Kick-off: robot sweeper and vacuum cleaner for hire

A rental firm places cleaning machines in airport baggage halls and warehouses. It needs a self-driving robot that sweeps and vacuums dry floors. Units change site by van, get knocked by trolleys and are looked after by people who have had ten minutes' training. We plan 1,000 a year.

**Work**
- Sweep a path at least 600 mm wide, taking tags, coins, grit and fine dust.
- Hold 10 litres of dirt, up to 5 kg.
- Run 3.5 hours on a charge at a rated 600 W, on a 24 V system.
- Reach 1 m/s on open floor, climb 8% ramps and cross 10 mm sills unaided.
- Return air filtered to class H13.

**Size**
- Pass an 800 mm gap.
- At most 1,000 mm long and 1,200 mm high, so that people see over it.
- At most 140 kg, for the vans' tail lifts.

**Charging**
The firm's docks are fixed. They are 600 mm high, with contacts that stand 50 mm proud. Two power contacts lie 438 and 482 mm above the floor. Two signal contacts lie at 460 mm, 32 mm either side of centre. They carry 30 A and press with 60 N in all.

**Safety and care**
- Stop short of people and stair edges, and meet IEC 63327.
- Hirers' staff must empty it, clear jams and change consumables without tools.
- One person must be able to push a dead unit, and to raise its front over a higher sill.
- Halls are dry and reach 35 °C.

**Our shop**
We are a small builder of cleaning machines. Our tools for large covers open in one straight line and can't release an undercut. Assembly is by hand.

## Design

**What the floor and the ramp ask**

I take 120 kg as the working mass. An 8% ramp then needs 120 × 9.81 × 0.08 = 94 N, and rolling at 2% adds 24 N. On 200 mm wheels that is 11.8 N m, or 5.9 N m for each of two. The 10 mm sill is harder. With three quarters of the weight on the drive wheels, 880 N × 43.6 mm = 38 N m, or 19 N m each. That torque also shifts 94 N from the caster to them, which makes it 21 N m. So I want motors of about 9 N m continuous and over 21 N m peak.

Energy is 600 W × 3.5 h = 2,100 Wh. A 25.6 V, 100 Ah lithium iron phosphate battery holds 2,560 Wh in 25 kg. Lead-acid at 35 Wh/kg would weigh 60 kg for the same 2,100 Wh and take the robot to 155 kg, so it is out.

**Sweep first, then suck**

A plain suction nozzle 600 mm wide and 10 mm high, at 20 m/s, takes 120 l/s. At 4 kPa that is 480 W of air power, and about twice that from the battery. It fails on energy alone. A roller lifts the litter instead, and the air only carries dust, at an estimated 35 l/s that is still to be tested.

The roller is 440 mm long and 110 mm across. Its 150 W motor drives it 3:1 by a toothed belt at 1,000 rpm, so the tips move at 5.8 m/s. With 1.3 N m they push with 24 N. Two side brushes, 256 mm across and 450 mm apart, widen the path to 450 + 256 = 706 mm. They reach past the bumper, so they clean along walls.

**Upright, because a low body is too long**

In a low body the battery (260 mm), dust box (190 mm), sweeping deck (266 mm) and side brushes (256 mm) come to 972 mm in a row. An 80 mm handle then breaks the 1,000 mm limit. So I stack them. The battery stands low, its middle just ahead of the axle. The fan hangs under a shelf at 610 mm, and the dust box stands on that shelf beneath a lid. Screen and stop button then lie at standing height.

The frame is a 4 mm steel chassis plate, four 30 × 30 aluminium uprights and 3 mm side frames that carry the covers. A 35 mm rib on edge round the plate's nose takes the caster's load back.

**Drive**

Two geared motors in line would need some 400 mm, and there are 312 mm between the axle mounts. Hub motors need none of that room. They give 9 N m, 22 N m peak, and each has a 12 N m spring brake. Aluminium clamp halves squeeze each flatted axle. The wheel's middle is only 32 mm outboard of them. One caster leads.

The brakes give 240 N, or 2 m/s². From 0.4 m/s that is 40 mm, plus 40 mm in 0.1 s of reaction. The front drop sensors look 103 mm ahead of the trailing caster's contact, so 80 mm is enough. From 1.2 m/s the stop takes about 0.5 m, so that speed is only for floor that lidar and depth camera have seen whole.

**A deck that follows the floor**

A fixed roller loses the floor as its bristles wear. A deck on one 120 mm arm would tilt 17° over a 35 mm lift and drive its rear end into the chassis. Four parallel links keep it level. A self-locking 500 N actuator carries the 11 kg deck (108 N), sinks it 3 mm to sweep and up to 5 mm more for wear, and raises it 35 mm for travel. The roller motor's current sets the depth.

The deck hangs in a slot and can ride up 20 mm. Its steel is 13 mm above the floor when sweeping, and 8 mm with worn bristles. A 10 mm sill then meets the ramped skid and lifts the deck. Besides the bristles, only soft parts touch the floor: the polyurethane scoop, the rubber skirts and, once the bristles are worn, the front flap.

**Dust**

Air passes a mesh over the debris tray, then a 50 mm hose, a 10 litre bag, an H13 cassette and the fan. The box is under vacuum, so its own leaks draw inward; the cassette's gasket is the seal that matters. The exhaust leaves behind the right wheel through seven slots of 10 × 106 mm, nearly four times the hose's area.

**How it is made at 1,000 a year**

- Large covers are ABS, formed from 4.5 to 6.35 mm sheet and routed. They need draft and no undercuts, so the latch recesses and door rebates in the rear housing are separate pieces, bonded in.
- Lid, doors, brow, tray and ducts need ribs, bosses or close fits, so they are moulded.
- The dust box is wider than its mouth, which a solid core couldn't leave. It is rotomoulded in HDPE with 5 mm walls.
- Chassis, deck and brackets are laser-cut and bent S235, 2 to 5 mm thick, welded or screwed together.
- Shaft, bearing housing, idler plug and idler cap are turned.

**Wiring and the stop circuit**

The battery feeds a power board through an 80 A fuse and an isolator. A contactor feeds the motors. Stop button, contact edge, line sensor and door switches open a safety relay, which drops that contactor and the brakes while the computer stays on. The deck's cables hang in a slack loop, and the lid's loom passes beside a hinge. The dock's power strips stay dead until the dock answers.

**Assembly and care**

The chassis is welded and gets its wheels and uprights. The deck is built on a bench and hung from below. Then come battery, shelf, dust box, hoses, electronics and covers. Lid, bulkhead and rear top go on as one head, screwed from the rear.

In use, the left door opens, a catch turns, and tray, mesh and roller slide out sideways. Bag and cassette come out under the lid, the cassette by two thumb screws.

**Check against the brief**

- Swept path: width met, 706 mm; the pick-up of each kind of litter is to be tested.
- 800 mm gap: met, about 710 mm over the brushes.
- Length and height: met, about 875 of 1,000 mm over brushes and handle, and 1,088 of 1,200 mm to the beacon.
- Mass: met by estimate, 120 of 140 kg.
- Dirt: met for mixed dirt only. The bag takes 10 litres and 30 N, the tray, which is open in front, some 3 litres and 25 N, so coarse litter alone fills the tray sooner. Neither is yet shown to carry 5 kg (49 N) alone, so tray and bag rest must be tested at that load, and strengthened if they fail. At the same height, a tray for 10 litres would take 124 × 10 / 3 = 413 mm of the length instead of 124, and make the robot 875 + 289 = 1,164 mm long. Will the firm empty the tray at 3 litres, or allow that length?
- 3.5 hours: met at 600 W until the battery ages to 2,100 / 2,560 = 82% and must be changed. With wheels, fan, roller and brushes all at rated power, 1,090 W, and some 70 W for the electronics, it falls to 2.2 hours.
- 24 V system: met, 25.6 V nominal.
- Speed: met, 1.2 m/s at 115 of 200 rpm.
- Ramp: met, 5.9 of 9 N m. Going down, braking falls to 1.2 m/s² and a stop from 0.4 m/s takes about 107 mm, more than the front sensors see. So the controller, which has the slope from the inertial unit, holds 0.3 m/s there and stops in 68 mm.
- Sill: to be tested. The deck rides over, but the wheels need 21 of 22 N m from rest. On an estimated mass that is too near, so the hub motors need more peak torque.
- H13: the cassette is sold as such, but its rated flow must be shown to cover 35 l/s; the seal in place is to be tested.
- Dock: met. The strips lie at 438, 460 and 482 mm, the relay takes 50 A, and the brakes hold 240 N. The foot step stands 32 mm behind the contacts, within the 50 mm.
- Stopping short of people and edges: missed for people in reverse, the rest to be tested. The sums above hold for edges ahead, on level floor, with the caster trailing. Just after reversing, its contact is only 47 mm behind the sensors, so the controller holds 0.2 m/s for the first 0.5 m, in which it swings round. That stops in 37 mm even down a ramp, where 0.25 m/s would take 51 mm. The front sensors can't see an edge behind, so a drop sensor behind each drive wheel looks 126 mm past its contact; from 0.4 m/s the stop takes 80 mm, or 107 mm down a ramp. For people, only a depth camera looks to the rear. A line sensor facing back must be added, and the reversing speed, also into the dock, worked out from what it sees. The model below doesn't have this line sensor yet, nor the hand-released strips, the brake lever and the other changes that this list names, and can't be released without them. The bumper is fixed, and its edge gives only 7 mm, enough for a 0.05 m/s creep. Above that the line sensor must act first.
- IEC 63327: to be tested, once that line sensor and lever are in.
- Care without tools: missed for the scoop, skirts and front flap, which are screwed on. Strips released by hand must hold them; their grip has to be tested, and whether a hand reaches the right skirt, at the far end of the roller's tunnel. A socket screw under each side brush would need a key, so a thumb screw holds it; its grip is to be tested, and a hand's reach to it, 28 mm above the floor. Met for tray, mesh, roller, bag and cassette. A clogged suction hose is a miss too: its clamps and the covers round it are screwed, so hand-released ones must replace them.
- Dead unit: pushing is met by estimate on level floor and missed on a ramp, raising the front is to be tested. A knob behind the right door frees the brakes, and rolling takes 24 N plus the drag of a lowered deck, 108 N at a friction of 1. On an 8% ramp the freed unit still pulls with 94 − 24 = 70 N and can run away: a lever at the handle must replace the knob, freeing the brakes only while held and keeping the drives off. The hand force that holds both brakes free must be measured. To raise the front, the caster's 294 N at 455 mm needs 134 N m. With the brakes on, 100 N back on the handle and 220 N down on the foot step give it; with them freed the wheels roll, and the foot alone must give 134 / 0.175 = 766 N. That is a person's whole weight, so a longer lever must be worked out. Guards meet the floor at about 16°, before it tips over.
- 35 °C: to be tested. I left vents out to keep dust from the electronics.
- 1,000 a year: these processes suit it.
- Vans, knocks and training: missed for vans. Braking at 0.8 g pushes with 942 N against the brakes' 240 N, so strap points must be added. Trolley knocks and ten minutes' training are to be tested.

Two more points stay open. Changing the battery means taking off the handle, rear housing, straps, foot step and the drop sensor behind the right wheel, whose cable crosses the battery's way out. The exhaust also blows over the swept lane, so its speed, under 5 m/s by estimate, must be measured.

design.py (build123d, millimetres) builds the pieces and their assembly, and ends with product, the parts list, where each made piece names the folder of its shop programs. Its other words: bodies: what moves as one, the first standing still; joins: how the copies of a body hold; joints: a tree, each at 0 in the pose drawn; stops: copies that meet at the end of a range; loops: pins that close a linkage; couples: gears, screws, belts and cables; rolls: how it runs on the floor; cables: drawn only; order: each copy with the way it comes from, and how far; show: about six seconds of the product at work; along: threaded on before the wire is fixed; bends: pressed aside as the other moves; carries: the load of its use; yearly: how many are made in a year; spec: the ratings, loads, sizes and flows of such a product; drives: what moves each axis. Part 1 of 5:

FILE: design.py
import functools
from contextlib import contextmanager
from math import acos, asin, atan, atan2, cos, degrees, dist, hypot, pi, radians, sin, sqrt, tan

from build123d import *


# The robot drives toward -y; its left side is +x.
UP, DOWN, LEFT, RIGHT, FRONT, REAR = (0, 0, 1), (0, 0, -1), (1, 0, 0), (-1, 0, 0), (0, -1, 0), (0, 1, 0)
SIDES = (1, -1)
CUT, KEEP = Mode.SUBTRACT, Mode.INTERSECT
CLEAR = {3: 3.4, 4: 4.5, 5: 5.5, 6: 6.6, 8: 9}  # ISO 273 medium
PILOT, BOSS_D = 2.8, 7  # for 3.5 thread-forming screws
CLINCH = 5.4  # hole of an M4 self-clinching nut
WELD_NUT = 10.5  # hole for the collar of a DIN 929 M8 weld nut
COVER_HOLE = 5.5  # under the 9.4 flange of an ISO 7380-2 M4 screw

# ---- Covers
WALL, SEAM = 3, 2
HEIGHT, WAIST, HALF_WIDTH = 1035, 240, 282
SEAM_Y, SEAM_RAKE = -400, 0.2  # the seam ahead of the side panels leans back 1 in 5
SPLAY, LEAN, NOSE_DRAFT = 1, 1, 1.5  # the flanks close in toward the rear, the top and the nose
STEP = 10  # depth of the dish, and of the rear housing above its skirt
SLOPE, LID_CREASE, RIM_Z, RIM_CREASE, RIM_WIDTH = 13, -185, 1000, -115, 44
# Front shell: height, nose, radius of the bow, radius of the corners
SHELL_ROWS = [(215, -541, 1300, 112), (255, -539, 1300, 112), (295, -535, 1300, 112), (330, -524, 1700, 112), (365, -515, 2200, 112), (420, -506, 2200, 112), (490, -494, 2200, 113),
              (560, -478, 1900, 114), (630, -461, 1600, 115), (690, -447, 1400, 116), (730, -445, 1300, 117), (765, -455, 1200, 119), (800, -482, 1200, 120)]
SHELL_TOP, SLOT_FLOOR, SLOT_ROOF, SLOT_BACK = 775, 798, 888, -308
BROW_ROWS = [(760, -469, 1200, 120), (1010, -445, 1200, 120)]
BUMPER_NOSE, BUMPER_BOW, BUMPER_CORNER, BUMPER_FOOT, BUMPER_FALL = -596, 850, 70, 58, 2
BACK_Y, BACK_CHAMFER, SKIRT_FOOT, BACK_FOOT, RAMP = 168, 22, 45, 85, (298, 340)
PANEL_EDGE = [(-106, WAIST), (17, 652), (119, 684)]  # rear edge of the side panel
DOOR_Y, DOOR_DEPTH, DOOR_PIVOT, DOOR_HINGE_Z = (-398, -46), 13, (-393, -8), 148
LATCH_Z, LATCH_Y, LATCH_POCKET, KEEPER_Y = 183, -98, (-136, 20, 38), -10
DOOR_STOP_AT, DOOR_STOP_SIZE, DOOR_LAP_Z = (-88, 228), (58, 34), (52, 150)
LIGHT_AT, LIGHT_SIZE, SIDE_EYE = (3, 946), (150, 32), (-150, 932)
HATCH_AT, HATCH_SIZE, WELL_DEPTH = (44, 397), (122, 104), 36
DOCK_Z, DOCK_SIZE, FOOT_Z, FOOT_SIZE = 460, (132, 70), 272, (112, 46)
HANDLE_X, HANDLE_Z, HANDLE_D, HANDLE_BEND, HANDLE_Y = 185, 955, 25, 50, (BACK_Y - 24, BACK_Y + 68)
LID_HALF, LID_NOSE, LID_BACK, LID_NOTCH, LID_GAP, LID_DRAFT = 256, -439, 7, (150, -35), 7, 3
LID_PIVOT, LID_OPEN, HINGE_X, LINER_Z, LID_GATE_Y = (-6, 1021), 85, 195, 1011, -101
LINER_PAD, CATCH_Y, SCREEN_SEAL, SCREEN_T = 3, -392, 0.7, 11
SCREEN_DOWN, SCREEN_SIZE, STOP_Y, MODE_Y, KEY_Y, BEACON_AT = 115, (242, 162), -81, -147, -114, (-204, 107)
BULKHEAD_Y, BULKHEAD_TOP, PILLAR, STRUT_PIN = 21.4, 1020, 45, 25
STRUT_X, STRUT_FOOT, STRUT_HEAD = 155, (BULKHEAD_Y - STRUT_PIN, 945), (-195, 983)
TUB_HALF, TUB_NOSE, TUB_BACK, RIVET_HEAD = 220, -335, 18, 0.8
LIDAR_Y, FRONT_EYE_Z, LITTER_EYE_Z = -388, 738, 698

# ---- Running gear and sweeping deck
AXLE_Y, WHEEL_D, WHEEL_W, TRACK = 15, 200, 46, 464
AXLE_D, AXLE_FLATS, CLAMP_SIZE, CLAMP_GAP, CLAMP_X, CLAMP_HOLES = 20, 18, (44, 64, 29.5), 1, 178, (24, 42)
CASTER_Y, CASTER_H, CASTER_D, CASTER_TRAIL, CASTER_HOLES = -468, 105, 75, 28, (72, 48)
CARRIER_HALF, BRIDGE_HALF = 52, 46
BRUSH_X, BRUSH_Y, BRUSH_D, TUFTS, TUFT_DROOP = 225, -495, 256, 24, 35
BRUSH_SEAT, BRUSH_WEB, HUB_Z, HUB_R, HUB_H, HUB_WALL = 75, 94, 39, 31, 28, 3.5
ROLLER_Y, ROLLER_D, ROLLER_L, CORE_D, CORE_BORE, ROWS, CHEVRON = -295, 110, 440, 54, 36, 6, 50
CORE_SEAT, DRIVE_SEAT, IDLER_SEAT = 38, 62, 13  # bore of the core's ends, and its depths
ROW_TUFTS, TUFT_HOLE, TUFT_DEPTH = 32, 5, 6.5  # tufts in a row, and their holes, deep to the drill's point
DECK_HALF, DECK_Y, DECK_Z, SKID_TIE = 228, (-358, -92), (16, 150), 5
TRAY_Y, TRAY_Z, MESH_Y, MESH_W, MESH_Z = (-228, -104), (22, 112), -215, 70, 124
FLAP_PIVOT, CATCH_AT, RUBBER, SKIRT_Z = (238, 128), (-160, 128), 1.5, 23
SCOOP_Y, SCOOP_ANGLE, STRIP_W, LIP_Z, FLAP_Z, FLAP_FINGER, FLAP_SLIT, HOOD_LIP = -241, 52, 15, 2, (6, 76), 26, 0.8, 68
KNEE_Z, TOE_ANGLE, TOE_T, SKIRT_HALF = 10, 25, (2.5, 0.6), (38, 61)  # the scoop's toe, thick at knee and tip; a side skirt at its strip and at the floor
MOTOR_AT, BELT_PITCH, MOTOR_TEETH, ROLLER_TEETH, BELT_X, BELT_BACK, GUARD_R = (-368, 140), 3, 20, 60, -249, 1.3, (35, 18)
LINK_L, LIFT, LINK_X, EAR_Y, EAR_Z, PIN_D = 120, 35, 95, -375, (110, 160), 8
LINK_PLAY, LINK_GRIP = 0.8, 10.5  # end play on each side of a link, for the scatter of bent and welded widths
LIFT_X, LIFT_Y, LIFT_Z, TUBE_D, TUBE_AT = -30, -315, (185, 385), 20, 96  # the lift stands over the deck's centre of mass
PRESS, WEAR, FLOAT = 3, 5, 20  # the deck sinks by PRESS to sweep and by WEAR more as the bristles wear, and rides up by FLOAT

CHASSIS_Z, PLATE, SHEET, THIN = 214, 4, 3, 2
POST, POST_X, POST_Y, SHELF_Z, TOP_Z = 30, 200, (-265, 135), 610, 896
FRAME_IN, TREAD, STIFFENER_Y, STIFFENER_H = 19, 5, -452, 35
BATTERY_SIZE, BATTERY_Y, STRAP_Y = (310, 260, 220), -30, (-115, 10)
HOSE_AT, HOSE_BORE, HOSE_BEND, CUFF_L, CUFF_SEAT, SPIGOT_PITCH, FAN_AT = (-90, -205), 50, 55, 34, 6, 72, (70, -165)
HOSE_RUN_Z, RISER_Y, INLET_Z, EXHAUST_AT, OUTLET_DEPTH = 530, 15, 242, (-188, 89), 58
OUTLET_X, OUTLET_TURN_Y, EXHAUST_RUN_Z = 103, 120, 487  # the exhaust passes over the battery's way out, and comes down beside it
DIFFUSER_X, DIFFUSER_Y, DIFFUSER_FLOOR, DIFFUSER_H, GRILLE = (-213, -84), (73, 162), (-180, 112), 120, (7, 10, 13)  # mouth, the floor's outer rear corner, depth; count, width and pitch of the slots
FILTER_SIZE, FILTER_RIM, FILTER_EAR, REST_Z = (220, 140, 45), 8, (130, 9), 68
BOX_Y, BOX_SIZE, BOX_WALL, FAN_BOX_Y, FAN_BOX_SIZE = -180, (330, 190, 327), 5, -120, (176, 270, 118)
COVER_H, COVER_LIP, LIP_PLAY = 30, (1.8, 9), 2  # the dust cover; its lip, thick and high, and the lip's play in the box's mouth
GASKET, GASKET_GAP = 6, 4  # foam, free and between its spacers
SPIGOT_GAP = 1.4  # 2 mm foam under a flange
CONTROL_SIZE, POWER_SIZE, LIGHT_BOARD_SIZE, BOARD = (130, 100), (110, 90), (136, 20), 1.6
TERMINALS = {"plus": (43, 13), "minus": (-42, 24), "to contactor": (24, 13), "from contactor": (5, 13)}  # M5, on the power board
POWER_OUTLETS, POWER_OUTLET_Y, CONTROL_OUTLETS, SOCKET_PITCH = [15 * k - 37.5 for k in range(6)], -33, (-28, 0, 28), 15
PRECHARGE_PLUG, CURRENT_PLUGS = (12, 39.5), ((-50, -6), (-28, -7))  # the roller's current leaves the power board by the first, and reaches the control board by the second
SWITCHED_OUTLETS = {name: 12 * k - 44 for k, name in enumerate(("brakes", "contactor", "reset", "dock", "beacon", "lights"))}  # along the control board's top edge

SHELL_FOOT = WAIST + 1.5
AXLE_Z, ROLLER_Z, CLAMP_BACK = WHEEL_D / 2, ROLLER_D / 2, CLAMP_SIZE[2] + CLAMP_GAP / 2
UNDERSIDE, TRAY_FACE = CHASSIS_Z - PLATE, POST_Y[0] - POST / 2 - SHEET
DECK_FACE, RAIL_Z, BOX_Z = DECK_HALF + SHEET, SHELF_Z - SHEET - POST / 2, SHELF_Z + GASKET_GAP
LINK_ANGLE = degrees(asin(LIFT / 2 / LINK_L))
BRIDGE_X = LINK_X - 1 - LINK_PLAY - PLATE / 2
BRIDGE_Y = EAR_Y - LINK_L * cos(radians(LINK_ANGLE))
POST_L, RAIL_L = TOP_Z - PLATE - CHASSIS_Z, POST_Y[1] - POST_Y[0] - POST


# ================================================================ Places
def slant(angle):
    return tan(radians(angle))


def at(x=0, y=0, z=0, way=UP):
    """A place whose own z points that way."""
    return Plane((x, y, z), x_dir=(0, way[0], 0) if way[0] else (-1 if way == REAR else 1, 0, 0), z_dir=way).location


def outward(place):
    return Plane(place).z_dir


def grid(dx, dy):
    return [Pos(i * dx / 2, j * dy / 2) for i in (SIDES if dx else (0,)) for j in (SIDES if dy else (0,))]


def ring(radius, count, start=0):
    return [Rot(0, 0, start + k * 360 / count) * Pos(radius, 0) for k in range(count)]


FLIP = Rot(180, 0, 0)
# A flank's own x runs to the rear and its z outward; its y is the height (downward on the right).
FLANK = {s: Pos(s * HALF_WIDTH, SEAM_Y, WAIST) * Rot(0, 0, s * SPLAY) * Rot(0, -s * LEAN, 0) * Plane((0, -SEAM_Y, -WAIST), x_dir=REAR, z_dir=(s, 0, 0)).location for s in SIDES}


def on_flank(side, y, z, out=0):
    return FLANK[side] * Pos(y, side * z, out)


def seam_y(z):
    return SEAM_Y + SEAM_RAKE * (z - WAIST)


def flank_x(y, z):
    return HALF_WIDTH - slant(SPLAY) * (y - SEAM_Y) - slant(LEAN) / cos(radians(SPLAY)) * (z - WAIST)


def roof_z(y, top=RIM_Z, crease=RIM_CREASE):
    return top - max(0, crease - y) * slant(SLOPE)


def on_roof(x, y, top=RIM_Z, crease=RIM_CREASE):
    return Pos(x, y, roof_z(y, top, crease)) * Rot(SLOPE if y < crease else 0, 0, 0)


def liner_z(y):
    """Upper face of the lid's inner skin: level at the rear, lower and sloping under the screen."""
    return LINER_Z if y > -215 else roof_z(y) + 13


def lid_opened(y, z):
    dy, dz, a = y - LID_PIVOT[0], z - LID_PIVOT[1], radians(LID_OPEN)
    return LID_PIVOT[0] + dy * cos(a) + dz * sin(a), LID_PIVOT[1] - dy * sin(a) + dz * cos(a)


STRUT_L = dist(STRUT_FOOT, STRUT_HEAD)
STRUT_STROKE = dist(STRUT_FOOT, lid_opened(*STRUT_HEAD)) - STRUT_L
BRUSH = {s: Pos(s * BRUSH_X, BRUSH_Y) * Rot(0, 0, s * SPLAY) for s in SIDES}
ROLLER, MOTOR = at(0, ROLLER_Y, ROLLER_Z, LEFT), at(-DECK_HALF, *MOTOR_AT, RIGHT)
BELT_SPAN, BELT_ANGLE = dist(MOTOR_AT, (ROLLER_Y, ROLLER_Z)), degrees(atan2(MOTOR_AT[1] - ROLLER_Z, MOTOR_AT[0] - ROLLER_Y))
DECK_END = {s: at(s * DECK_FACE, ROLLER_Y, ROLLER_Z, (s, 0, 0)) for s in SIDES}
END_PLATE = DECK_END[1] * Pos(0, 0, 0.5)
SKIRT = {1: END_PLATE * Pos(0, 0, PLATE), -1: at(-DECK_HALF, ROLLER_Y, ROLLER_Z, LEFT)}
GUARD, GUARD_RIM, GUARD_H = DECK_END[-1] * Rot(0, 0, 180 - BELT_ANGLE), 8, 31
SCOOP, SCOOP_HALF = Pos(0, SCOOP_Y, TRAY_Z[0]) * Rot(SCOOP_ANGLE, 0, 0), DECK_HALF - 2
SCREEN = on_roof(0, LID_CREASE - SCREEN_DOWN * cos(radians(SLOPE)), HEIGHT, LID_CREASE)
SCREEN_FACE = SCREEN * Pos(0, 0, -WALL - SCREEN_SEAL)
WELL = on_flank(1, *HATCH_AT, -FRAME_IN)
ISOLATOR, SOCKET = Pos(18, -1, -WELL_DEPTH), Pos(-39, -10, -WELL_DEPTH)
DOCK = at(0, BACK_Y - WALL, DOCK_Z, REAR)
FRONT_EYE, LITTER_EYE = at(0, -401, FRONT_EYE_Z, FRONT), at(0, -401, LITTER_EYE_Z, FRONT)
REAR_EYE = at(0, BACK_Y - 38, 824, REAR) * Rot(50, 0, 0)
STRIP_PITCH, STRIP_L, STRIP_DROP, STRIP_IN, STRIP_Z = 269, 508, 29, 35, 539
STRIP = {s: on_flank(s, seam_y(STRIP_Z), STRIP_Z) * Rot(0, 0, -s * degrees(atan(SEAM_RAKE))) for s in SIDES}
CONTROL, POWER = at(115, TRAY_FACE - 7, 395, FRONT), at(-125, TRAY_FACE - 7, 395, FRONT)
BOX, FAN_BOX = Pos(0, BOX_Y, BOX_Z), at(FAN_AT[0], FAN_BOX_Y, SHELF_Z - SHEET - GASKET_GAP, DOWN)
# Bought boxes with two screwed ears: place, size
UNITS = {"Computer": (at(-95, TRAY_FACE, 520, FRONT), (140, 110, 52)), "Wheel driver": (at(95, TRAY_FACE, 520, FRONT), (134, 97, 32)),
         "Contactor": (at(-125, TRAY_FACE, 285, FRONT), (46, 42, 58)), "Safety relay": (at(115, TRAY_FACE, 285, FRONT), (112, 45, 60)),
         "Converter": (at(60, -40, SHELF_Z), (74, 58, 32)), "Router": (at(60, 60, SHELF_Z), (84, 74, 25)), "Speaker": (at(-85, 100, SHELF_Z), (70, 70, 32)),
         "Main fuse": (at(110, -215, CHASSIS_Z), (70, 30, 28)), "Floor sensor": (at(0, -495, CHASSIS_Z), (124, 36, 48)),
         "Dock relay": (at(-16, 95, SHELF_Z - SHEET, DOWN) * Rot(0, 0, -90), (46, 42, 50))}

# Screw seats, each under the head; the pieces on both sides take their holes from these.
UNIT_SCREWS = {name: [place * Pos(0, 0, 3) * p for p in grid(size[0] + 14, 0)] for name, (place, size) in UNITS.items()}
POST_FEET = [at(s * POST_X, y, UNDERSIDE, DOWN) for s in SIDES for y in POST_Y]
POST_HEADS = [at(s * POST_X, y, TOP_Z + rise) for s in SIDES for y, rise in zip(POST_Y, (0, SHEET))]
RAIL_SCREWS = [at(s * POST_X, y + way[1] * POST / 2, RAIL_Z, way) for s in SIDES for y, way in zip(POST_Y, (FRONT, REAR))]
SHELF_SCREWS = [at(s * POST_X, y, SHELF_Z) for s in SIDES for y in (-210, 80)]
TRAY_SCREWS = [at(s * POST_X, TRAY_FACE, z, FRONT) for s in SIDES for z in (255, 555)]
SENSOR_SCREWS = [at(s * POST_X, TRAY_FACE, 745, FRONT) for s in SIDES]
FRAME_FEET = [at(s * round(flank_x(y, CHASSIS_Z) - 40), y, CHASSIS_Z + SHEET) for s in SIDES for y in (-350, -170, 100)]
FRAME_HEADS = [at(s * round(flank_x(y, TOP_Z) - 40), y, TOP_Z) for s in SIDES for y in (-70, 90)]
STRAP_SCREWS = [at(s * 173, y, CHASSIS_Z + THIN) for s in SIDES for y in STRAP_Y]
CLAMP_SCREWS = [at(s * CLAMP_X, AXLE_Y, AXLE_Z - CLAMP_BACK, DOWN) * p for s in SIDES for p in grid(*CLAMP_HOLES)]
CASTER_SCREWS = [at(0, CASTER_Y, CASTER_H - 3, DOWN) * p for p in grid(*CASTER_HOLES)]
BUMPER_BOSSES = [(s * x, y) for s in SIDES for x, y in ((110, -545), (238, -440))]
BUMPER_SCREWS = [at(x, y, UNDERSIDE, DOWN) for x, y in BUMPER_BOSSES]
DROP_SENSORS = [at(s * 60, -543, UNDERSIDE, DOWN) for s in SIDES]
TRACK_SENSORS = [at(s * x, y, UNDERSIDE, DOWN) for x, y in ((244, -115), (241, 141)) for s in SIDES]  # ahead of the tyres, then behind them
SWITCH_DROP = 10  # plastic spacers keep the reeds off the steel; the shut door's magnet is 3 from them
DOOR_SWITCHES = [at(s * 247, -215, UNDERSIDE - SWITCH_DROP, DOWN) for s in SIDES]
RELEASE, RELEASE_PULL, EAR_SCREWS = at(-200, -68, UNDERSIDE, DOWN), 25, [Pos(0, 0, 3) * p for p in grid(0, 40)]
UNDER_CHASSIS_SCREWS, SWITCH_SCREWS = ([where * p for where in places for p in EAR_SCREWS] for places in ((*TRACK_SENSORS, RELEASE), DOOR_SWITCHES))
GEARMOTOR_SCREWS = [at(0, 0, BRUSH_SEAT, DOWN) * p for p in ring(17.5, 4, 45)]
HOUSING_HOLES, MOTOR_HOLES = ring(25, 3, 90), ring(22, 4, -BELT_ANGLE)  # the motor's screws stand clear of both runs of the belt
HOUSING_SCREWS = [at(-DECK_FACE - 5, ROLLER_Y, ROLLER_Z, RIGHT) * p for p in HOUSING_HOLES]
MOTOR_SCREWS = [MOTOR * Pos(0, 0, SHEET) * p for p in MOTOR_HOLES]
FLAP_SCREWS = [at(x, DECK_Y[0] - RUBBER - THIN, FLAP_Z[1], FRONT) for x in (-195, -65, 65, 195)]
SCOOP_SCREWS = [SCOOP * Pos(p.position.X, STRIP_W / 2, RUBBER + THIN) for p in FLAP_SCREWS]
SKIRT_SCREWS, GUARD_SCREWS = [Pos(s * y, SKIRT_Z - ROLLER_Z, RUBBER + THIN) for s in SIDES for y in (18, 30)], [Pos(58, s * 8, GUARD_H - 1) for s in SIDES]
STEP_SCREWS = [at(s * 28, 116, CHASSIS_Z + TREAD) for s in SIDES]
DECK_SPIGOT, EXHAUST_SPIGOT = at(*HOSE_AT, DECK_Z[1]) * Rot(0, 0, 90), at(*EXHAUST_AT, CHASSIS_Z) * Rot(0, 0, 55)
INLET = BOX * Pos(HOSE_AT[0], BOX_SIZE[1] / 2 - (INLET_Z - BOX_SIZE[2] / 2) * slant(1), INLET_Z) * Rot(-89, 0, 0) * Pos(0, 0, SPIGOT_GAP)
OUTLET_SPIGOT = FAN_BOX * Pos(OUTLET_X - FAN_AT[0], OUTLET_DEPTH * slant(3) - FAN_BOX_SIZE[1] / 2 - WALL, OUTLET_DEPTH) * Rot(87, 0, 0) * Rot(0, 0, 90) * Pos(0, 0, SPIGOT_GAP)
SPIGOT_SCREWS = [Pos(0, 0, WALL) * p for p in grid(SPIGOT_PITCH, 0)]
DIFFUSER_EAR = 2.5  # the screws end short of the battery's face
DIFFUSER_SCREWS = [at(x, y, UNDERSIDE - DIFFUSER_EAR, DOWN) for x, y in ((DIFFUSER_X[0] - 8, 130), (DIFFUSER_X[1] + 8, 88), (DIFFUSER_X[1] + 8, 147))]
BOX_SCREWS = [BOX * Pos(0, 0, BOX_WALL) * p for p in grid(186, 106)]
FILTER_SCREWS = [BOX * Pos(s * FILTER_EAR[0], 0, BOX_WALL + FILTER_EAR[1] + THIN) for s in SIDES]
FAN_MOUNTS = [at(*FAN_AT, SHELF_Z) * p for p in ring(76, 3, 90)]
FAN_BOX_SCREWS = [at(FAN_AT[0] + s * 107, FAN_BOX_Y + y, SHELF_Z - SHEET - GASKET_GAP - WALL - 0.1, DOWN) for s in SIDES for y in (-120, 0, 120)]
ON_SHELF, ON_TRAY = ("Converter", "Router", "Speaker", "Dock relay"), ("Computer", "Wheel driver", "Contactor", "Safety relay")
SHELF_NUTS = BOX_SCREWS + FILTER_SCREWS + FAN_BOX_SCREWS + [p for name in ON_SHELF for p in UNIT_SCREWS[name]]
TRAY_NUTS = [p for name in ON_TRAY for p in UNIT_SCREWS[name]]
LIDAR_SCREWS = [at(x, LIDAR_Y + y, SHELL_TOP - SHEET, DOWN) for x, y in ((-30, 8), (30, 8), (0, 33))]
REAR_EYE_SCREWS = [at(s * 25, BACK_Y - 42, TOP_Z) for s in SIDES]
TUB_SCREWS = [at(s * 192, y, TOP_Z + WALL) for s in SIDES for y in (-225, -60)]
HEAD_BRACKETS = [Pos(s * 170, BULKHEAD_Y + PLATE, TOP_Z) for s in SIDES]
HEAD_FEET, HEAD_SCREWS = ([b * seat * p for b in HEAD_BRACKETS for p in grid(20, 0)] for seat in (at(0, 22, PLATE), at(0, PLATE, 22, REAR)))
TOP_SCREWS = [at(s * 120, 46, BULKHEAD_TOP - PLATE, DOWN) for s in SIDES]
TONGUE_SCREWS = [at(s * 105, -26.9, 1007, FRONT) for s in SIDES]
HANDLE_FEET, HANDLE_SCREWS = [at(s * HANDLE_X, BACK_Y, HANDLE_Z, REAR) for s in SIDES], [Pos(s * 9, 28, PLATE) for s in SIDES]
HANDLE_SEATS = [foot * p * Pos(0, 0, -PLATE) for foot in HANDLE_FEET for p in HANDLE_SCREWS]
BROW_SCREWS = [on_roof(s * x, y) for s in SIDES for x, y in ((88, -392), (205, -360), (238, -266))]
PANEL_TOP_SCREWS = [on_roof(s * 238, -240) for s in SIDES]
STRIKE, STRIKE_SCREWS = on_roof(0, CATCH_Y), [Pos(0, 0, SHEET) * p for p in grid(16, 0)]
BROW_HOLES = BROW_SCREWS + [STRIKE * p * Pos(0, 0, -SHEET) for p in STRIKE_SCREWS]
PANEL_SCREWS = {s: [STRIP[s] * Pos(STRIP_IN, s * k * STRIP_PITCH) for k in (-1, 0, 1)] for s in SIDES}
BACK_SCREWS = {s: [on_flank(s, -85, 270), on_flank(s, 29, 637, -STEP), on_flank(s, 130, 680, -STEP)] for s in SIDES}
WELL_SCREWS = [Pos(0, 0, WALL) * p for p in grid(80, 132)]
DOCK_SCREWS = [DOCK * Pos(0, 0, WALL) * p for p in grid(148, 0)]
LONG_CONTACTS, SHORT_CONTACTS, WIRED_STUDS = grid(0, 44), grid(64, 0), (0, 2, 5, 6)
CONTACT_STUDS = [c * p for c in LONG_CONTACTS for p in grid(90, 0)] + [c * p for c in SHORT_CONTACTS for p in grid(30, 0)]
DOOR_HINGE = {s: on_flank(s, DOOR_PIVOT[0], DOOR_HINGE_Z, DOOR_PIVOT[1]) for s in SIDES}
DOOR_POST = (DOOR_HINGE[1].inverse() * BRUSH[1] * Pos(0, BRUSH_WEB)).position.X
DOOR_STOP_SCREWS = {s: on_flank(s, *DOOR_STOP_AT, -DOOR_DEPTH) for s in SIDES}
DOOR_LEAF_SCREWS = [at(15, y, -7, DOWN) for y in (-45, -15, 15, 45)]
DOOR_POST_SCREWS = [at(DOOR_POST - SHEET, y, -24, RIGHT) for y in (-42, 42)]
LATCH_SCREWS = [at(x, 0, -WALL, DOWN) for x in (-26, -14)]
FLAP_HINGE = at(FLAP_PIVOT[0], ROLLER_Y, FLAP_PIVOT[1], LEFT)
FLAP_HINGE_SCREWS, END_PLATE_SCREWS = [Pos(s * 10, 14, -4) for s in SIDES], [Pos(s * 10, -19, -0.5) for s in SIDES]
DECK_NUTS = {1: [FLAP_HINGE * p for p in FLAP_HINGE_SCREWS], -1: HOUSING_SCREWS + [GUARD * p for p in GUARD_SCREWS] + [SKIRT[-1] * p for p in SKIRT_SCREWS]}
CATCH = at(DECK_FACE, *CATCH_AT, LEFT)
CATCH_SCREWS = [Pos(s * 10, 5, 3) for s in SIDES]
LID_HINGES = [Pos(s * HINGE_X, *LID_PIVOT) for s in SIDES]
HINGE_FOOT_SCREWS = [at(0, BULKHEAD_Y - LID_PIVOT[0] - 2, -65, FRONT) * p for p in grid(27, 38)]
HINGE_PLATE_SCREWS = [at(0, -66, LINER_Z - WALL - LINER_PAD - 2 - LID_PIVOT[1], DOWN) * p for p in grid(40, 40)]
STRUT_SEATS = [at(STRUT_X + 3.4, BULKHEAD_Y, STRUT_FOOT[1], FRONT), at(STRUT_X + 3.4, STRUT_HEAD[0], LINER_Z - WALL, DOWN)]
STRUT_SCREWS = [Pos(-15, s * 13, SHEET) for s in SIDES]
LINER_SCREWS = [at(s * x, y, liner_z(y) + 3, DOWN) for s in SIDES for x, y in ((68, -85), (153, -54), (234, -54), (232, -180), (205, -355), (95, -405))]
LID_HINGE_SCREWS, LID_STRUT_SCREWS = [h * p for h in LID_HINGES for p in HINGE_PLATE_SCREWS], [STRUT_SEATS[1] * p for p in STRUT_SCREWS]
LID_FITTING_SCREWS = LID_HINGE_SCREWS + LID_STRUT_SCREWS
LID_LOOM, BULKHEAD_LOOM = at(-142, -90, LINER_Z - WALL, DOWN), at(-156, BULKHEAD_Y, 945, FRONT)
CHASSIS_WAYS = [at(x, y, CHASSIS_Z) for x, y in ((150, -425), (-150, -425), (176, 92))]
CABLE_TIES = [at(p.position.X, STIFFENER_Y + SHEET / 2, CHASSIS_Z + 22, REAR) for p in CHASSIS_WAYS[:2]]
SHELF_WAYS, TOP_WAY, TRAY_WAY, LIDAR_WAY = [at(-160, 115, SHELF_Z)], at(-156, 75, TOP_Z), at(0, TRAY_FACE, 452, FRONT), at(0, -328, SHELL_TOP)


# ================================================================ Features that many pieces share
def block(xs, ys, zs, mode=Mode.ADD):
    """A box between limits; one number stands for plus and minus that much."""
    spans = [sorted(v) if isinstance(v, tuple) else (-v, v) for v in (xs, ys, zs)]
    with Locations(tuple(a for a, _ in spans)):
        Box(*(b - a for a, b in spans), align=Align.MIN, mode=mode)


def rod(d, z0, z1, places=(Pos(),), mode=Mode.ADD):
    with Locations(*(p * Pos(0, 0, (z0 + z1) / 2) for p in places)):
        Cylinder(d / 2, abs(z1 - z0), mode=mode)


def holes(places, d, depth=12):
    """Holes under screw seats."""
    rod(d, -depth, 1, places, CUT)


def cone(d0, d1, z0, z1, places=(Pos(),), mode=Mode.ADD):
    with Locations(*(p * Pos(0, 0, (z0 + z1) / 2) for p in places)):
        Cone(d0 / 2, d1 / 2, z1 - z0, mode=mode)


def seen_from(frame, places):
    return [frame.inverse() * p for p in places]


def outline(points, plane=Plane.XY):
    """A closed sketch through corners (u, v) or (u, v, radius)."""
    if sum(a[0] * b[1] - a[1] * b[0] for a, b in zip(points, points[1:] + points[:1])) < 0:
        points = points[::-1]
    with BuildSketch(plane) as sketch:
        Polygon(*(p[:2] for p in points), align=None)
        for u, v, radius in (p for p in points if len(p) > 2):
            fillet(sketch.vertices().sort_by_distance((u, v, 0))[0], radius)
    return sketch.sketch


def both_halves(points):
    return points + [(-p[0], *p[1:]) for p in reversed(points)]


def pad(width, height, radius, centre=(0, 0), plane=Plane.XY):
    with BuildSketch(plane) as sketch, Locations(centre):
        if 2 * radius < min(width, height):
            RectangleRounded(width, height, radius)
        else:
            SlotOverall(max(width, height), min(width, height), rotation=0 if width > height else 90)
    return sketch.sketch


def level(z):
    return Plane.XY.offset(z)


def across(y):
    """A sketch plane with x and z as its axes; it looks forward."""
    return Plane.XZ.offset(-y)


def bent(points, t, plane):
    """The section of sheet t thick, bent with an inside radius of t along a middle line."""
    line = [Vector(*p) for p in points]
    ways = [(b - a).normalized() for a, b in zip(line, line[1:])]
    faces = {1: [], -1: []}
    for p, a, b in zip(line, ways[:1] + ways, ways + ways[-1:]):
        mitre, turn = Vector(-a.Y - b.Y, a.X + b.X) / (1 + a.dot(b)), a.cross(b).Z
        for s in SIDES:
            q = p + mitre * (s * t / 2)
            faces[s].append((q.X, q.Y, t if s * turn > 0 else 2 * t) if abs(turn) > 1e-6 else (q.X, q.Y))
    return outline(faces[1] + faces[-1][::-1], plane)


def spun(points, mode=Mode.ADD):
    """Revolves corners (radius, z) about z."""
    revolve(outline(points, Plane.XZ), Axis.Z, mode=mode)


def pillow(radius, *sections):
    """A frustum through sketches, grown all round by a radius, so that a smaller radius leaves an even wall."""
    with BuildPart() as part:
        ConvexPolyhedron([tuple(v) for section in sections for v in section.vertices()])
        offset(amount=radius, kind=Kind.ARC)
    return part.part


def under_roof(drop=0, top=RIM_Z, crease=RIM_CREASE, radius=60):
    """All that lies more than drop below a level face that slopes down ahead of its crease."""
    y, z = crease + drop * slant(SLOPE / 2), top - drop
    with BuildPart() as part:
        extrude(outline([(300, 0), (300, z), (y, z, radius - drop), (-700, roof_z(-700, z, y)), (-700, 0)], Plane.YZ), 400, both=True)
    return part.part


def nose_plan(z, nose, bow, corner, inset=0, rise=0, back=None):
    """A level section of the front: two flanks with draft, round corners and a bowed nose."""
    seam = seam_y(z) if back is None else back
    half = lambda y: flank_x(seam, z) - inset + (y - seam) * slant(NOSE_DRAFT)
    tip = nose + inset * hypot(1, rise)
    with BuildSketch(level(z)) as sketch:
        Polygon(*both_halves([(half(tip - 5), tip - 5), (half(-200), -200)]), align=None)
        with Locations((0, tip + bow - inset)):
            Circle(bow - inset, mode=KEEP)
        fillet(sketch.vertices().sort_by(Axis.Y)[:2], corner - inset)
    return sketch.sketch


def edges_on(part, height, test=lambda p: True):
    """The edges that lie all along a surface z = height(y), and run round the outside of it."""
    lying = [f for f in part.faces() if all(abs(v.Z - height(v.Y)) < 0.05 for v in f.vertices())]
    edges = [e for f in lying for e in f.edges()]
    return [e for e in edges if sum(e.is_same(o) for o in edges) == 1 and test(e @ 0.5)]


def screw_bosses(seats, reach, within, d=BOSS_D, taper=0.6):
    """Drafted bosses, or their cores, that rise from seats into a wall."""
    with BuildPart() as part:
        cone(d + 2 * reach * slant(taper), d, -reach, 0, seats)
        add(within, mode=KEEP)
    return part.part


def other_hand(piece):
    with BuildPart() as part:
        add(piece)
        mirror(about=Plane.XZ, mode=Mode.REPLACE)
    return part.part


# ================================================================ Covers
@functools.cache
def shell_body(inset):
    near = zip(SHELL_ROWS[:1] + SHELL_ROWS, SHELL_ROWS, SHELL_ROWS[1:] + SHELL_ROWS[-1:])
    mouth, floor = [(46, FRONT_EYE_Z - 19), (52, FRONT_EYE_Z + 17)], [(41, FRONT_EYE_Z - 12), (45, FRONT_EYE_Z + 12)]
    with BuildPart() as part:
        loft([nose_plan(*row, inset, (b[1] - a[1]) / (b[0] - a[0])) for a, row, b in near])
        add(pillow(5 + inset, outline(both_halves(mouth), across(-470)), outline(both_halves(floor), across(-436))), mode=CUT)
        fillet(part.edges(Select.NEW), 5 - inset)
    return part.part


def shell_windows():
    slit = outline(both_halves([(98, WAIST - 10), (70, WAIST + 19, 8)]))
    with BuildSketch() as sketch:
        add([slit, pad(80, 20, 8, (0, FRONT_EYE_Z))])
        with Locations((0, LITTER_EYE_Z)):
            Circle(8)
    return sketch.sketch


def behind_seam():
    return outline([(seam_y(200) - SEAM / 2, 200), (-150, 200), (-150, 1020), (seam_y(1020) - SEAM / 2, 1020)])


def make_front_shell():
    with BuildPart() as part:
        add(shell_body(0))
        block(400, (-700, -250), (SHELL_FOOT, SHELL_TOP), KEEP)
        add(shell_body(WALL), mode=CUT)
        extrude(Plane.YZ * behind_seam(), 400, both=True, mode=CUT)
        extrude(Plane.XZ * shell_windows(), 700, mode=CUT)
    return part.part


def slot_z(y, inset):
    """Floor and roof of the lidar slot, which opens forward by its draft."""
    opening = (y - SHELL_ROWS[-2][1]) * slant(1)
    return SLOT_FLOOR + opening - inset, SLOT_ROOF - opening + inset


def lidar_slot(inset):
    back = SLOT_BACK + inset
    with BuildPart() as part:
        extrude(outline([(-520, slot_z(-520, inset)[0]), *((back, z, 5 + inset) for z in slot_z(back, inset)), (-520, slot_z(-520, inset)[1])], Plane.YZ), 400, both=True)
    return part.part


@functools.cache
def brow_body(inset):
    """The lip below the slot and the brow above it, each with rounded edges, and the wall behind the slot."""
    ahead = lambda p: p.Y < -201
    with BuildPart() as part:
        loft([nose_plan(z - inset, *row, inset) for z, *row in BROW_ROWS], ruled=True)
        add(under_roof(inset), mode=KEEP)
        fillet(edges_on(part, lambda y: roof_z(y) - inset / cos(radians(SLOPE)), ahead), 8 - inset)
        add(lidar_slot(inset), mode=CUT)
        cheeks = [f for f in part.faces() if SLOT_FLOOR - 5 < f.bounding_box().min.Z and f.bounding_box().max.Z < SLOT_ROOF + 5]
        edges = [e for f in cheeks for e in f.edges()]
        fillet([e for e in edges if sum(e.is_same(o) for o in edges) == 1], 7 - inset)
    return part.part


def brow_trims():
    """What is left open: below the lip, behind the seam, and inside the rim."""
    with BuildPart() as part:
        extrude(outline([(-480, 700), (-480, SHELL_TOP + 0.8), (-180, SHELL_TOP + 0.8 + 300 * slant(0.6)), (-180, 700)], Plane.YZ), 400, both=True)
        extrude(Plane.YZ * behind_seam(), 400, both=True)
        extrude(outline(both_halves([(TUB_HALF, TUB_NOSE, 50), (TUB_HALF + 4, -170)]), level(920)), 100)
    return part.part


def lidar_hole():
    with BuildPart() as part:
        cone(100, 94, 700, 840, [Pos(0, LIDAR_Y)])
    return part.part


def make_sensor_brow(drilled=True):
    with BuildPart() as part:
        add(brow_body(0))
        add(brow_trims(), mode=CUT)
        add(brow_body(WALL), mode=CUT)
        add(lidar_hole(), mode=CUT)
        if drilled:
            holes(BROW_HOLES, 5, 6)
    return part.part


def bumper_top(y, inset=0):
    return WAIST - 1 + (y - SEAM_Y) * slant(BUMPER_FALL) - inset


def bumper_plan(z, inset):
    return nose_plan(z, BUMPER_NOSE + (z - BUMPER_FOOT) * slant(LEAN), BUMPER_BOW, BUMPER_CORNER, inset, back=SEAM_Y)


@functools.cache
def bumper_body(inset):
    with BuildPart() as part:
        loft([bumper_plan(z, inset) for z in (30, 260)], ruled=True)
        extrude(outline([(-700, 300), *((y, bumper_top(y, inset)) for y in (-700, -100)), (-100, 300)], Plane.YZ), 400, both=True, mode=CUT)
        fillet(edges_on(part, lambda y: bumper_top(y, inset), lambda p: p.Y < -201), 12 - inset)
        mouth, floor = outline(both_halves([(160, 112), (240, 192)]), across(-605)), outline(both_halves([(135, 150), (170, 185)]), across(-579))
        add(pillow(8 + inset, mouth, floor), mode=CUT)
        fillet(part.edges(Select.NEW), 4 - inset)
    return part.part


def bumper_opening():
    return outline(both_halves([(130, -522, 60), (220, -490, 30), (220, -380)]))


def make_bumper():
    with BuildPart() as part:
        add(bumper_body(0))
        block(400, (-700, SEAM_Y - 3), (BUMPER_FOOT, 300), KEEP)
        add(bumper_body(WALL), mode=CUT)
        extrude(level(CHASSIS_Z) * bumper_opening(), 50, mode=CUT)
    return part.part


def boss_height(y):
    return bumper_top(y, WALL) - CHASSIS_Z - 0.05


def bumper_boss(y):
    """Bonded under the bumper's shelf"""
    with BuildPart() as part:
        rod(20, 0, 30)
        split(bisect_by=Plane(Pos(0, 0, boss_height(y)) * Rot(BUMPER_FALL, 0, 0)), keep=Keep.BOTTOM)
        rod(6, 0, 30, mode=CUT)
    return part.part


def make_front_boss():
    return bumper_boss(BUMPER_BOSSES[0][1])


def make_corner_boss():
    return bumper_boss(BUMPER_BOSSES[1][1])


@functools.cache
def panel_body(inset):
    """The left side panel's body, on its flank: dished, with the rim along its top and an eyebrow over the camera."""
    y, z = SIDE_EYE
    rake = lambda height, back: seam_y(height) + back
    with BuildPart() as part:
        extrude(outline([(-440, 200), (160, 200), (160, 1030), (-440, 1030)], level(-60)), 60 - inset, taper=5)
        add(FLANK[1].inverse() * under_roof(inset), mode=KEEP)
        fillet([e for e in part.faces().sort_by(Axis.Z)[-1].edges() if e.bounding_box().min.Y > 850], 8 - inset)
        brim = outline([(rake(RAMP[0], 72), RAMP[0], 45), (220, RAMP[0]), (220, 890), (rake(890, 72), 890, 45)], level(-inset))
        floor = outline([(rake(RAMP[1], 125), RAMP[1], 14), (220, RAMP[1]), (220, 842), (rake(842, 125), 842, 14)], level(-inset - STEP))
        loft([brim, floor], ruled=True, mode=CUT)
        root = outline([(y - 34, z - 34), (y + 34, z - 34), (y + 34, z + 40), (y - 34, z + 40)], level(-14))
        crest = outline([(y - 14, z + 13), (y + 14, z + 13), (y + 14, z + 17), (y - 14, z + 17)], level(4))
        add(pillow(8 - inset, root, crest))
    return part.part


def panel_edge(back, top):
    """The joint between side panel and rear housing, moved back by a gap."""
    (y0, z0), (y1, z1), (y2, z2) = PANEL_EDGE
    return [(y0 + back, z0), (y1 + back * 0.8, z1 - back * 0.8, 28 - back), (y2 + back, z2 - back * 0.75, 12 + back), (y2 + back, top)]


def panel_outline():
    with BuildSketch() as sketch:
        add(outline([(seam_y(WAIST) + SEAM / 2, WAIST), *panel_edge(0, 1020), (seam_y(1020) + SEAM / 2, 1020)]))
        add(pad(LIGHT_SIZE[0] + 1, LIGHT_SIZE[1] + 1, 20, LIGHT_AT), mode=CUT)
        with Locations(SIDE_EYE):
            Circle(10, mode=CUT)
    return sketch.sketch


@functools.cache
def make_left_panel():
    with BuildPart() as part:
        extrude(level(-RIM_WIDTH) * panel_outline(), 80)
        add(panel_body(0), mode=KEEP)
        add(panel_body(WALL), mode=CUT)
        holes(seen_from(FLANK[1], PANEL_SCREWS[1]), COVER_HOLE, 5)
        holes(seen_from(FLANK[1], PANEL_TOP_SCREWS[:1]), 5, 5)
    return part.part


def make_right_panel():
    return other_hand(make_left_panel())


STRIP_LAP = -WALL - 0.1 - 14 * slant(SPLAY + NOSE_DRAFT)
STRIP_SECTION = [(-14, STRIP_LAP), (0, -WALL - 0.1), (2, -WALL), (44, -WALL), (44, -FRAME_IN), (26, -FRAME_IN), (26, -2 * WALL), (0, -2 * WALL), (-14, STRIP_LAP - WALL)]
STRIP_VOID = [(29, -6), (41, -6), (41, -16), (29, -16)]
STRIP_HOLES = [Pos(STRIP_IN, s * y) for s in SIDES for y in (STRIP_DROP, STRIP_PITCH - STRIP_DROP)]


def make_seam_strip():
    """Bonded inside the front shell's edge, drilled for either side. With four screws out, the shell draws forward off the electronics"""
    with BuildPart() as part:
        extrude(outline(STRIP_SECTION, Plane.XZ), STRIP_L / 2, both=True)
        extrude(outline(STRIP_VOID, Plane.XZ), STRIP_L / 2, both=True, mode=CUT)
        holes(STRIP_HOLES, 6.5, 25)
    return part.part


def make_lap_disc():
    """Bonded behind the side panel's rear edge, under a screw of the rear housing"""
    with BuildPart() as part:
        rod(48, -6, 0, [Pos(-14, 0)])
        holes([Pos()], 6.5)
    return part.part


@functools.cache
def housing_body(inset):
    """A skirt with a sloping shoulder, and the slimmer back that rises from it; all edges have one radius."""
    radius = 14

    def section(z, step):
        back, side = BACK_Y + STEP - step - radius, lambda y: flank_x(y, z) - step - radius
        corner = BACK_CHAMFER - radius * (2 - sqrt(2))
        return outline(both_halves([(side(-130), -130), (side(back - corner), back - corner), (side(back - corner) - corner, back)]), level(z))

    with BuildPart() as part:
        add(pillow(radius - inset, section(20, 0), section(RAMP[0], 0), section(2 * RAMP[1] - RAMP[0], 2 * STEP)))
        add(pillow(radius - inset, section(250, STEP), section(1025, STEP)))
        mouth, floor = outline(both_halves([(122, 728), (122, 812)]), across(BACK_Y + 8)), outline(both_halves([(108, 779), (108, 781)]), across(BACK_Y - 29))
        add(pillow(8 + inset, mouth, floor), mode=CUT)
        fillet(part.edges(Select.NEW), 8 - inset)
    return part.part


def housing_side_trim(side):
    """What is cut from a side wall: all ahead of its edge, the keeper's notch, the rise of the skirt and, on the left, the hatch."""
    door, notch = DOOR_Y[1] + SEAM, LATCH_POCKET[2] / 2
    with BuildSketch() as sketch:
        add(outline([(-150, 1020), (-150, 20), (BACK_Y + 4, 20), (BACK_Y + 4, BACK_FOOT), (135, BACK_FOOT, 20), (70, SKIRT_FOOT), (door, SKIRT_FOOT),
                     (door, LATCH_Z - notch), (LATCH_POCKET[1], LATCH_Z - notch, 5), (LATCH_POCKET[1], LATCH_Z + notch, 5), (door, LATCH_Z + notch), (door, WAIST, 16), *panel_edge(SEAM, 1020)]))
        if side > 0:
            add(pad(*HATCH_SIZE, 6, HATCH_AT))
    return sketch.sketch


def housing_back_trim():
    with BuildSketch() as sketch:
        add([pad(*DOCK_SIZE, 8, (0, DOCK_Z)), pad(*FOOT_SIZE, 8, (0, FOOT_Z)), pad(88, 16, 8, (0, 801)), outline(both_halves([(268, 20), (268, BACK_FOOT)]))])
        with Locations(*((s * HANDLE_X, HANDLE_Z) for s in SIDES)):
            Circle(HANDLE_D / 2 + 1.5)
    return sketch.sketch


def make_rear_housing():
    with BuildPart() as part:
        add(housing_body(0))
        block(400, (-120, 300), (SKIRT_FOOT, RIM_Z), KEEP)
        add(housing_body(WALL), mode=CUT)
        for side in SIDES:
            extrude(Plane.YZ * housing_side_trim(side), side * 400, mode=CUT)
        extrude(across(BACK_Y + 20) * housing_back_trim(), 62, mode=CUT)
        holes(BACK_SCREWS[1] + BACK_SCREWS[-1], COVER_HOLE, 5)
        holes(DOCK_SCREWS, 5, 5)
        holes(HANDLE_SEATS, 8, 5)
    return part.part


@functools.cache
def lid_body(inset):
    """The front and sides lean in; the rear edge is drawn at its place on top."""
    foot = 900
    grow = (HEIGHT - 8 - foot) * slant(LID_DRAFT) - inset
    half, back, notch_x, notch_y = LID_HALF + 1 - inset, LID_BACK + grow, LID_NOTCH[0] - grow, LID_NOTCH[1] + grow
    with BuildPart() as part:
        with BuildSketch(level(foot)) as plan:
            add(outline(both_halves([(half, -500), (half, back, 10 + grow), (notch_x, back, 12 + grow), (notch_x, notch_y, 25 - grow)])))
            with Locations((0, LID_NOSE + 1200)):
                Circle(1200 - inset, mode=KEEP)
            fillet(plan.vertices().sort_by(Axis.Y)[:2], 118 - inset)
        extrude(amount=HEIGHT - foot + 5)
        draft(part.faces().sort_by(Axis.Z)[1:-1], level(foot), LID_DRAFT)
        add(under_roof(inset, HEIGHT, LID_CREASE), mode=KEEP)
        fillet(edges_on(part, lambda y: roof_z(y, HEIGHT - inset, LID_CREASE + inset * slant(SLOPE / 2))), 7 - inset)
    return part.part


def lid_trims():
    """Below the skirt, the finger notch, and the rear wall's clearance over the hinges."""
    with BuildPart() as part:
        add(under_roof(-SEAM))
        extrude(outline(both_halves([(64, 900), (59, 946, 5)]), across(-420)), 40)
        extrude(outline(both_halves([(243, 990), (241, LID_PIVOT[1] + 1)]), across(30)), 75)
        extrude(outline([(-12, RIM_Z), (16, RIM_Z), (16, RIM_Z + 16)], Plane.YZ), 300, both=True)
    return part.part

def lid_ribs():
    """They lead the hinges' moment from the bosses to the skirts"""
    root, depth, (front, back) = level(HEIGHT - WALL + 0.5), HEIGHT - WALL - LINER_Z, (-164, LID_PIVOT[0] - 46)
    with BuildPart() as part:
        for y in (front, back):
            extrude(pad(2 * LID_HALF, 1.8, 0.5, (0, y), root), -depth, taper=0.6)
        for x in (s * (HINGE_X + k * 20) for s in SIDES for k in SIDES):
            extrude(pad(1.8, back - front + 1, 0.5, (x, (front + back) / 2), root), -depth, taper=0.6)
        extrude(outline([(-122, LINER_Z), (-118, LINER_Z + 15, 4), (-104, LINER_Z + 15, 4), (-100, LINER_Z)], across(front)), 2, both=True, mode=CUT)  # for the screen's cable
        cone(23, 26, -WALL, 10, [p for p in LINER_SCREWS if p.position.Y > back - 10], CUT)
        add(lid_body(WALL / 2), mode=KEEP)
    return part.part


def make_lid():
    seats = [p * Pos(0, 0, -WALL) for p in LINER_SCREWS] + [p * Pos(0, 0, -WALL - t) for seats, t in ((LID_HINGE_SCREWS, 2), (LID_STRUT_SCREWS, SHEET)) for p in seats]
    with BuildPart() as part:
        add(lid_body(0))
        add(lid_trims(), mode=CUT)
        add(lid_body(WALL), mode=CUT)
        add([lid_ribs(), screw_bosses(seats, 45, under_roof(WALL / 2, HEIGHT, LID_CREASE))])
        add(screw_bosses(seats, 45, under_roof(WALL, HEIGHT, LID_CREASE), PILOT + 0.1, -0.55), mode=CUT)
        extrude(pad(SCREEN_SIZE[0], SCREEN_SIZE[1] * cos(radians(SLOPE)), 7, (0, SCREEN.position.Y), level(980)), 60, taper=0.6, mode=CUT)
        holes([at(0, y, HEIGHT) for y in (STOP_Y, MODE_Y)], 19.3, 5)  # 19 mm panel switches
        holes([at(0, LID_GATE_Y, HEIGHT)], 10, 0.7)  # sinks the gate under the stop disc
    return part.part


def liner_body(inset):
    """All above the inner skin's lower face (inset 0) or its upper face (inset WALL), with the key switch's boss and the pads of hinges and catch."""
    rise = inset - WALL
    with BuildPart() as part:
        extrude(outline([(0, 1040), (0, LINER_Z + rise), (-218 - inset / 2, LINER_Z + rise, 4 + inset), (-232 - inset / 2, liner_z(-232 - inset / 2) + rise, 8 - inset), (-480, liner_z(-480) + rise), (-480, 1040)], Plane.YZ), 300, both=True)
        extrude(pad(76 - 2 * inset, 128 - 2 * inset, 34 - inset, (0, KEY_Y), level(LINER_Z + 1)), -26 + inset, taper=12)
        fillet(part.faces().filter_by(Axis.Z).sort_by(Axis.Z)[0].edges(), 8 - inset)
        for s in SIDES:
            extrude(pad(59 - 1.2 * inset, 80 - 1.2 * inset, 8 - 0.6 * inset, (s * HINGE_X, LID_PIVOT[0] - 60), level(LINER_Z + rise)), -LINER_PAD, taper=30)
        catch = Plane(Pos(0, CATCH_Y, liner_z(CATCH_Y) + rise) * Rot(SLOPE, 0, 0)).offset(1)
        extrude(pad(140 - 0.8 * inset, 110 - 0.8 * inset, 20 - 0.4 * inset, (0, -26), catch), -LINER_PAD - 1, taper=40)
        cone(13 + 1.8 * inset, 17 + 2.5 * inset, -inset, 14, LINER_SCREWS, CUT)
    return part.part


def liner_outline():
    with BuildSketch() as sketch:
        add(outline(both_halves([(LID_HALF - 10, -500), (LID_HALF - 10, -42, 5)])))
        with Locations((0, LID_NOSE + 1200)):
            Circle(1200 - 8, mode=KEEP)
        fillet(sketch.vertices().sort_by(Axis.Y)[:2], 110)
    return sketch.sketch


def screen_cradle():
    """Ribs on the inner skin that bear the screen's back and press it onto its gasket"""
    with BuildPart() as part:
        for x in (-108, -40, 40, 108):
            extrude(pad(2.2, 165, 0.9, (x, -308), level(948)), 65, taper=0.55)
        extrude(pad(217, 2.2, 0.9, (0, -355), level(948)), 65, taper=0.55)
        split(bisect_by=Plane(SCREEN_FACE).offset(-SCREEN_T), keep=Keep.BOTTOM)
        add(liner_body(WALL / 2), mode=KEEP)
    return part.part


def make_lid_liner():
    with BuildPart() as part:
        extrude(level(920) * liner_outline(), 110)
        draft(part.faces().sort_by(Axis.Z)[1:-1], level(LINER_Z), -0.6)
        add(liner_body(0), mode=KEEP)
        add(liner_body(WALL), mode=CUT)
        add(screen_cradle())
        holes(LINER_SCREWS + LID_FITTING_SCREWS, 4.2, 7)
        holes([at(0, KEY_Y, LINER_Z - 25, DOWN), LID_LOOM], 19.3, 5)
    return part.part


@functools.cache
def top_body(inset):
    front, tongue_x, tongue_y = LID_BACK + LID_GAP - 1 + inset, LID_NOTCH[0] - LID_GAP - inset, LID_NOTCH[1] + LID_GAP + 1 + inset
    back, corner = BACK_Y + 1 - inset, BACK_CHAMFER - inset * (2 - sqrt(2))
    plan = [(tongue_x, tongue_y, 22 - inset), (tongue_x, front, 5 + inset), (253 - inset, front, 10 - inset), (250 - inset, back - corner, 14 - inset), (250 - inset - corner, back, 14 - inset)]
    with BuildPart() as part:
        extrude(outline(both_halves(plan), level(RIM_Z + 0.5)), HEIGHT - RIM_Z - 0.5 - inset)
        draft(part.faces().sort_by(Axis.Z)[1:-1], level(RIM_Z + 0.5), 2)
        fillet(part.edges().group_by(Axis.Z)[-1], 7 - inset)
    return part.part


def make_rear_top(drilled=True):
    seats = [p * Pos(0, 0, -PLATE) for p in TOP_SCREWS]
    with BuildPart() as part:
        add(top_body(0))
        add(top_body(WALL), mode=CUT)
        add(screw_bosses(seats, 20, top_body(WALL / 2)))
        holes(seats, PILOT, 12)
        holes([at(*BEACON_AT, HEIGHT)], 19.3, 5)
        if drilled:
            holes(TONGUE_SCREWS, CLEAR[4], 5)
    return part.part


def door_body(inset):
    """The left door, on its flank; the room inside is open toward the hinge."""
    front, back = DOOR_Y[0] - 4 * inset, DOOR_Y[1] - inset
    plan = [(front, SKIRT_FOOT + 17 + 2.2 * inset), (DOOR_Y[0] + 55, SKIRT_FOOT + inset, 60), (back, SKIRT_FOOT + inset, 6 - inset), (back, WAIST - SEAM - inset, 14 - inset), (front, WAIST - SEAM - inset)]
    with BuildPart() as part:
        extrude(outline(plan, level(-DOOR_DEPTH)), DOOR_DEPTH - inset)
        draft(part.faces().sort_by(Axis.Z)[1:-1], level(-DOOR_DEPTH), 1.5)
        extrude(pad(120 + 2 * inset, LATCH_POCKET[2] - 2 + 2 * inset, 4 + inset, (LATCH_POCKET[0] + 61, LATCH_Z), level(-STEP - inset)), 20, taper=-5, mode=CUT)
    return part.part


@functools.cache
def make_left_door():
    seats = seen_from(FLANK[1], [DOOR_HINGE[1] * p * Pos(0, 0, -2) for p in DOOR_LEAF_SCREWS])
    with BuildPart() as part:
        add(door_body(0))
        add(door_body(WALL), mode=CUT)
        for z in (DOOR_HINGE_Z - 6, DOOR_HINGE_Z + 6):
            extrude(pad(318, 1.8, 0.5, (DOOR_Y[1] - 161, z), level(-WALL + 0.5)), -8.5, taper=1)
        for y, z, _ in (p.position for p in seats):
            extrude(pad(30, 1.8, 0.5, (y + 15, z), level(-WALL + 0.5)), -10, taper=1)
        add(screw_bosses(seats, 11, door_body(0)))
        holes(seats, PILOT, 10)
        holes([Pos(LATCH_Y, LATCH_Z, -STEP) * p for p in LATCH_SCREWS], CLEAR[3], 4)
    return part.part


def make_right_door():
    return other_hand(make_left_door())


def make_door_stop():
    """Screwed to the side frame; the latch draws the door's upper corner onto it."""
    with BuildPart() as part:
        extrude(pad(*DOOR_STOP_SIZE, 6, (DOOR_Y[1] + 1 - DOOR_STOP_AT[0] - DOOR_STOP_SIZE[0] / 2, 0)), DOOR_DEPTH - FRAME_IN)
        holes([Pos()], CLEAR[4])
    return part.part


LAP_W, LAP_DEPTH = 12, DOOR_DEPTH + 0.5
LAP_SECTION = [(0, -WALL - 0.1), (LAP_W, -WALL - 0.1), (LAP_W, -2 * WALL), (WALL, -2 * WALL), (WALL, -LAP_DEPTH - WALL), (-LAP_W, -LAP_DEPTH - WALL), (-LAP_W, -LAP_DEPTH), (0, -LAP_DEPTH)]
LAP_L = DOOR_LAP_Z[1] - DOOR_LAP_Z[0]


def make_door_lap():
    """The rear housing's rebate behind the door's edge, bonded on because a forming tool can't undercut"""
    with BuildPart() as part:
        extrude(outline(LAP_SECTION, Plane.XZ), LAP_L / 2, both=True)
    return part.part


def keeper_recess(grow, depth=None):
    """Open toward the door, at x = 0."""
    length, top = LATCH_POCKET[1] - DOOR_Y[1] - SEAM, -WALL - 0.1
    with BuildPart() as part:
        extrude(pad(2 * (length + grow), LATCH_POCKET[2] + 2 * grow, 5 + grow, plane=level(top)), -(depth or STEP + top + grow), taper=5)
        split(bisect_by=Plane(Pos(0, 0, top) * Rot(0, 87, 0)))
    return part.part


def make_keeper_pocket():
    """Carries the latch's recess on into the rear housing, which a forming tool can't undercut"""
    with BuildPart() as part:
        add([keeper_recess(2.5), keeper_recess(8, 2.5)])
        add(keeper_recess(0), mode=CUT)
        holes([Pos(KEEPER_Y - DOOR_Y[1] - SEAM, 0, -STEP)], CLEAR[4], 4)
    return part.part


LENS_SEATS = [at(s * 60, 0, -12, DOWN) for s in SIDES]


def make_status_lens():
    length, width = LIGHT_SIZE
    with BuildPart() as part:
        extrude(pad(length + 14, width + 14, 30, plane=level(-WALL - 2.1)), 2, taper=2)
        extrude(pad(length, width, 30, plane=level(-WALL - 0.1)), WALL + 1.1, taper=3)
        fillet(part.edges().group_by(Axis.Z)[-1], 1)
        extrude(pad(length - 4, width - 4, 30, plane=level(-WALL - 2.1)), WALL + 1.1, taper=3, mode=CUT)
        cone(6.3, 6, -11.5, 0, LENS_SEATS)
        holes(LENS_SEATS, 2.3, 10)
    return part.part


def make_hatch_well():
    width, height = HATCH_SIZE[0] + 4, HATCH_SIZE[1] + 3
    with BuildPart() as part:
        extrude(pad(width + 16, height + 40, 8, plane=level(WALL)), -WALL, taper=2)
        extrude(pad(width + 2 * WALL, height + 2 * WALL, 9, plane=level(WALL)), -WELL_DEPTH - 2 * WALL, taper=1)
        extrude(pad(width, height, 6, plane=level(WALL)), -WELL_DEPTH - WALL, taper=1, mode=CUT)
        holes(WELL_SCREWS + [ISOLATOR * p for p in grid(55, 55)], CLEAR[4], 4)
        holes([ISOLATOR], 54, 4)
        holes([SOCKET], 24.3, 4)
    return part.part


def hatch_outline():
    return pad(HATCH_SIZE[0] - 3, HATCH_SIZE[1] - 5, 5)


def make_power_hatch():
    with BuildPart() as part:
        extrude(hatch_outline(), -WALL)
    return part.part
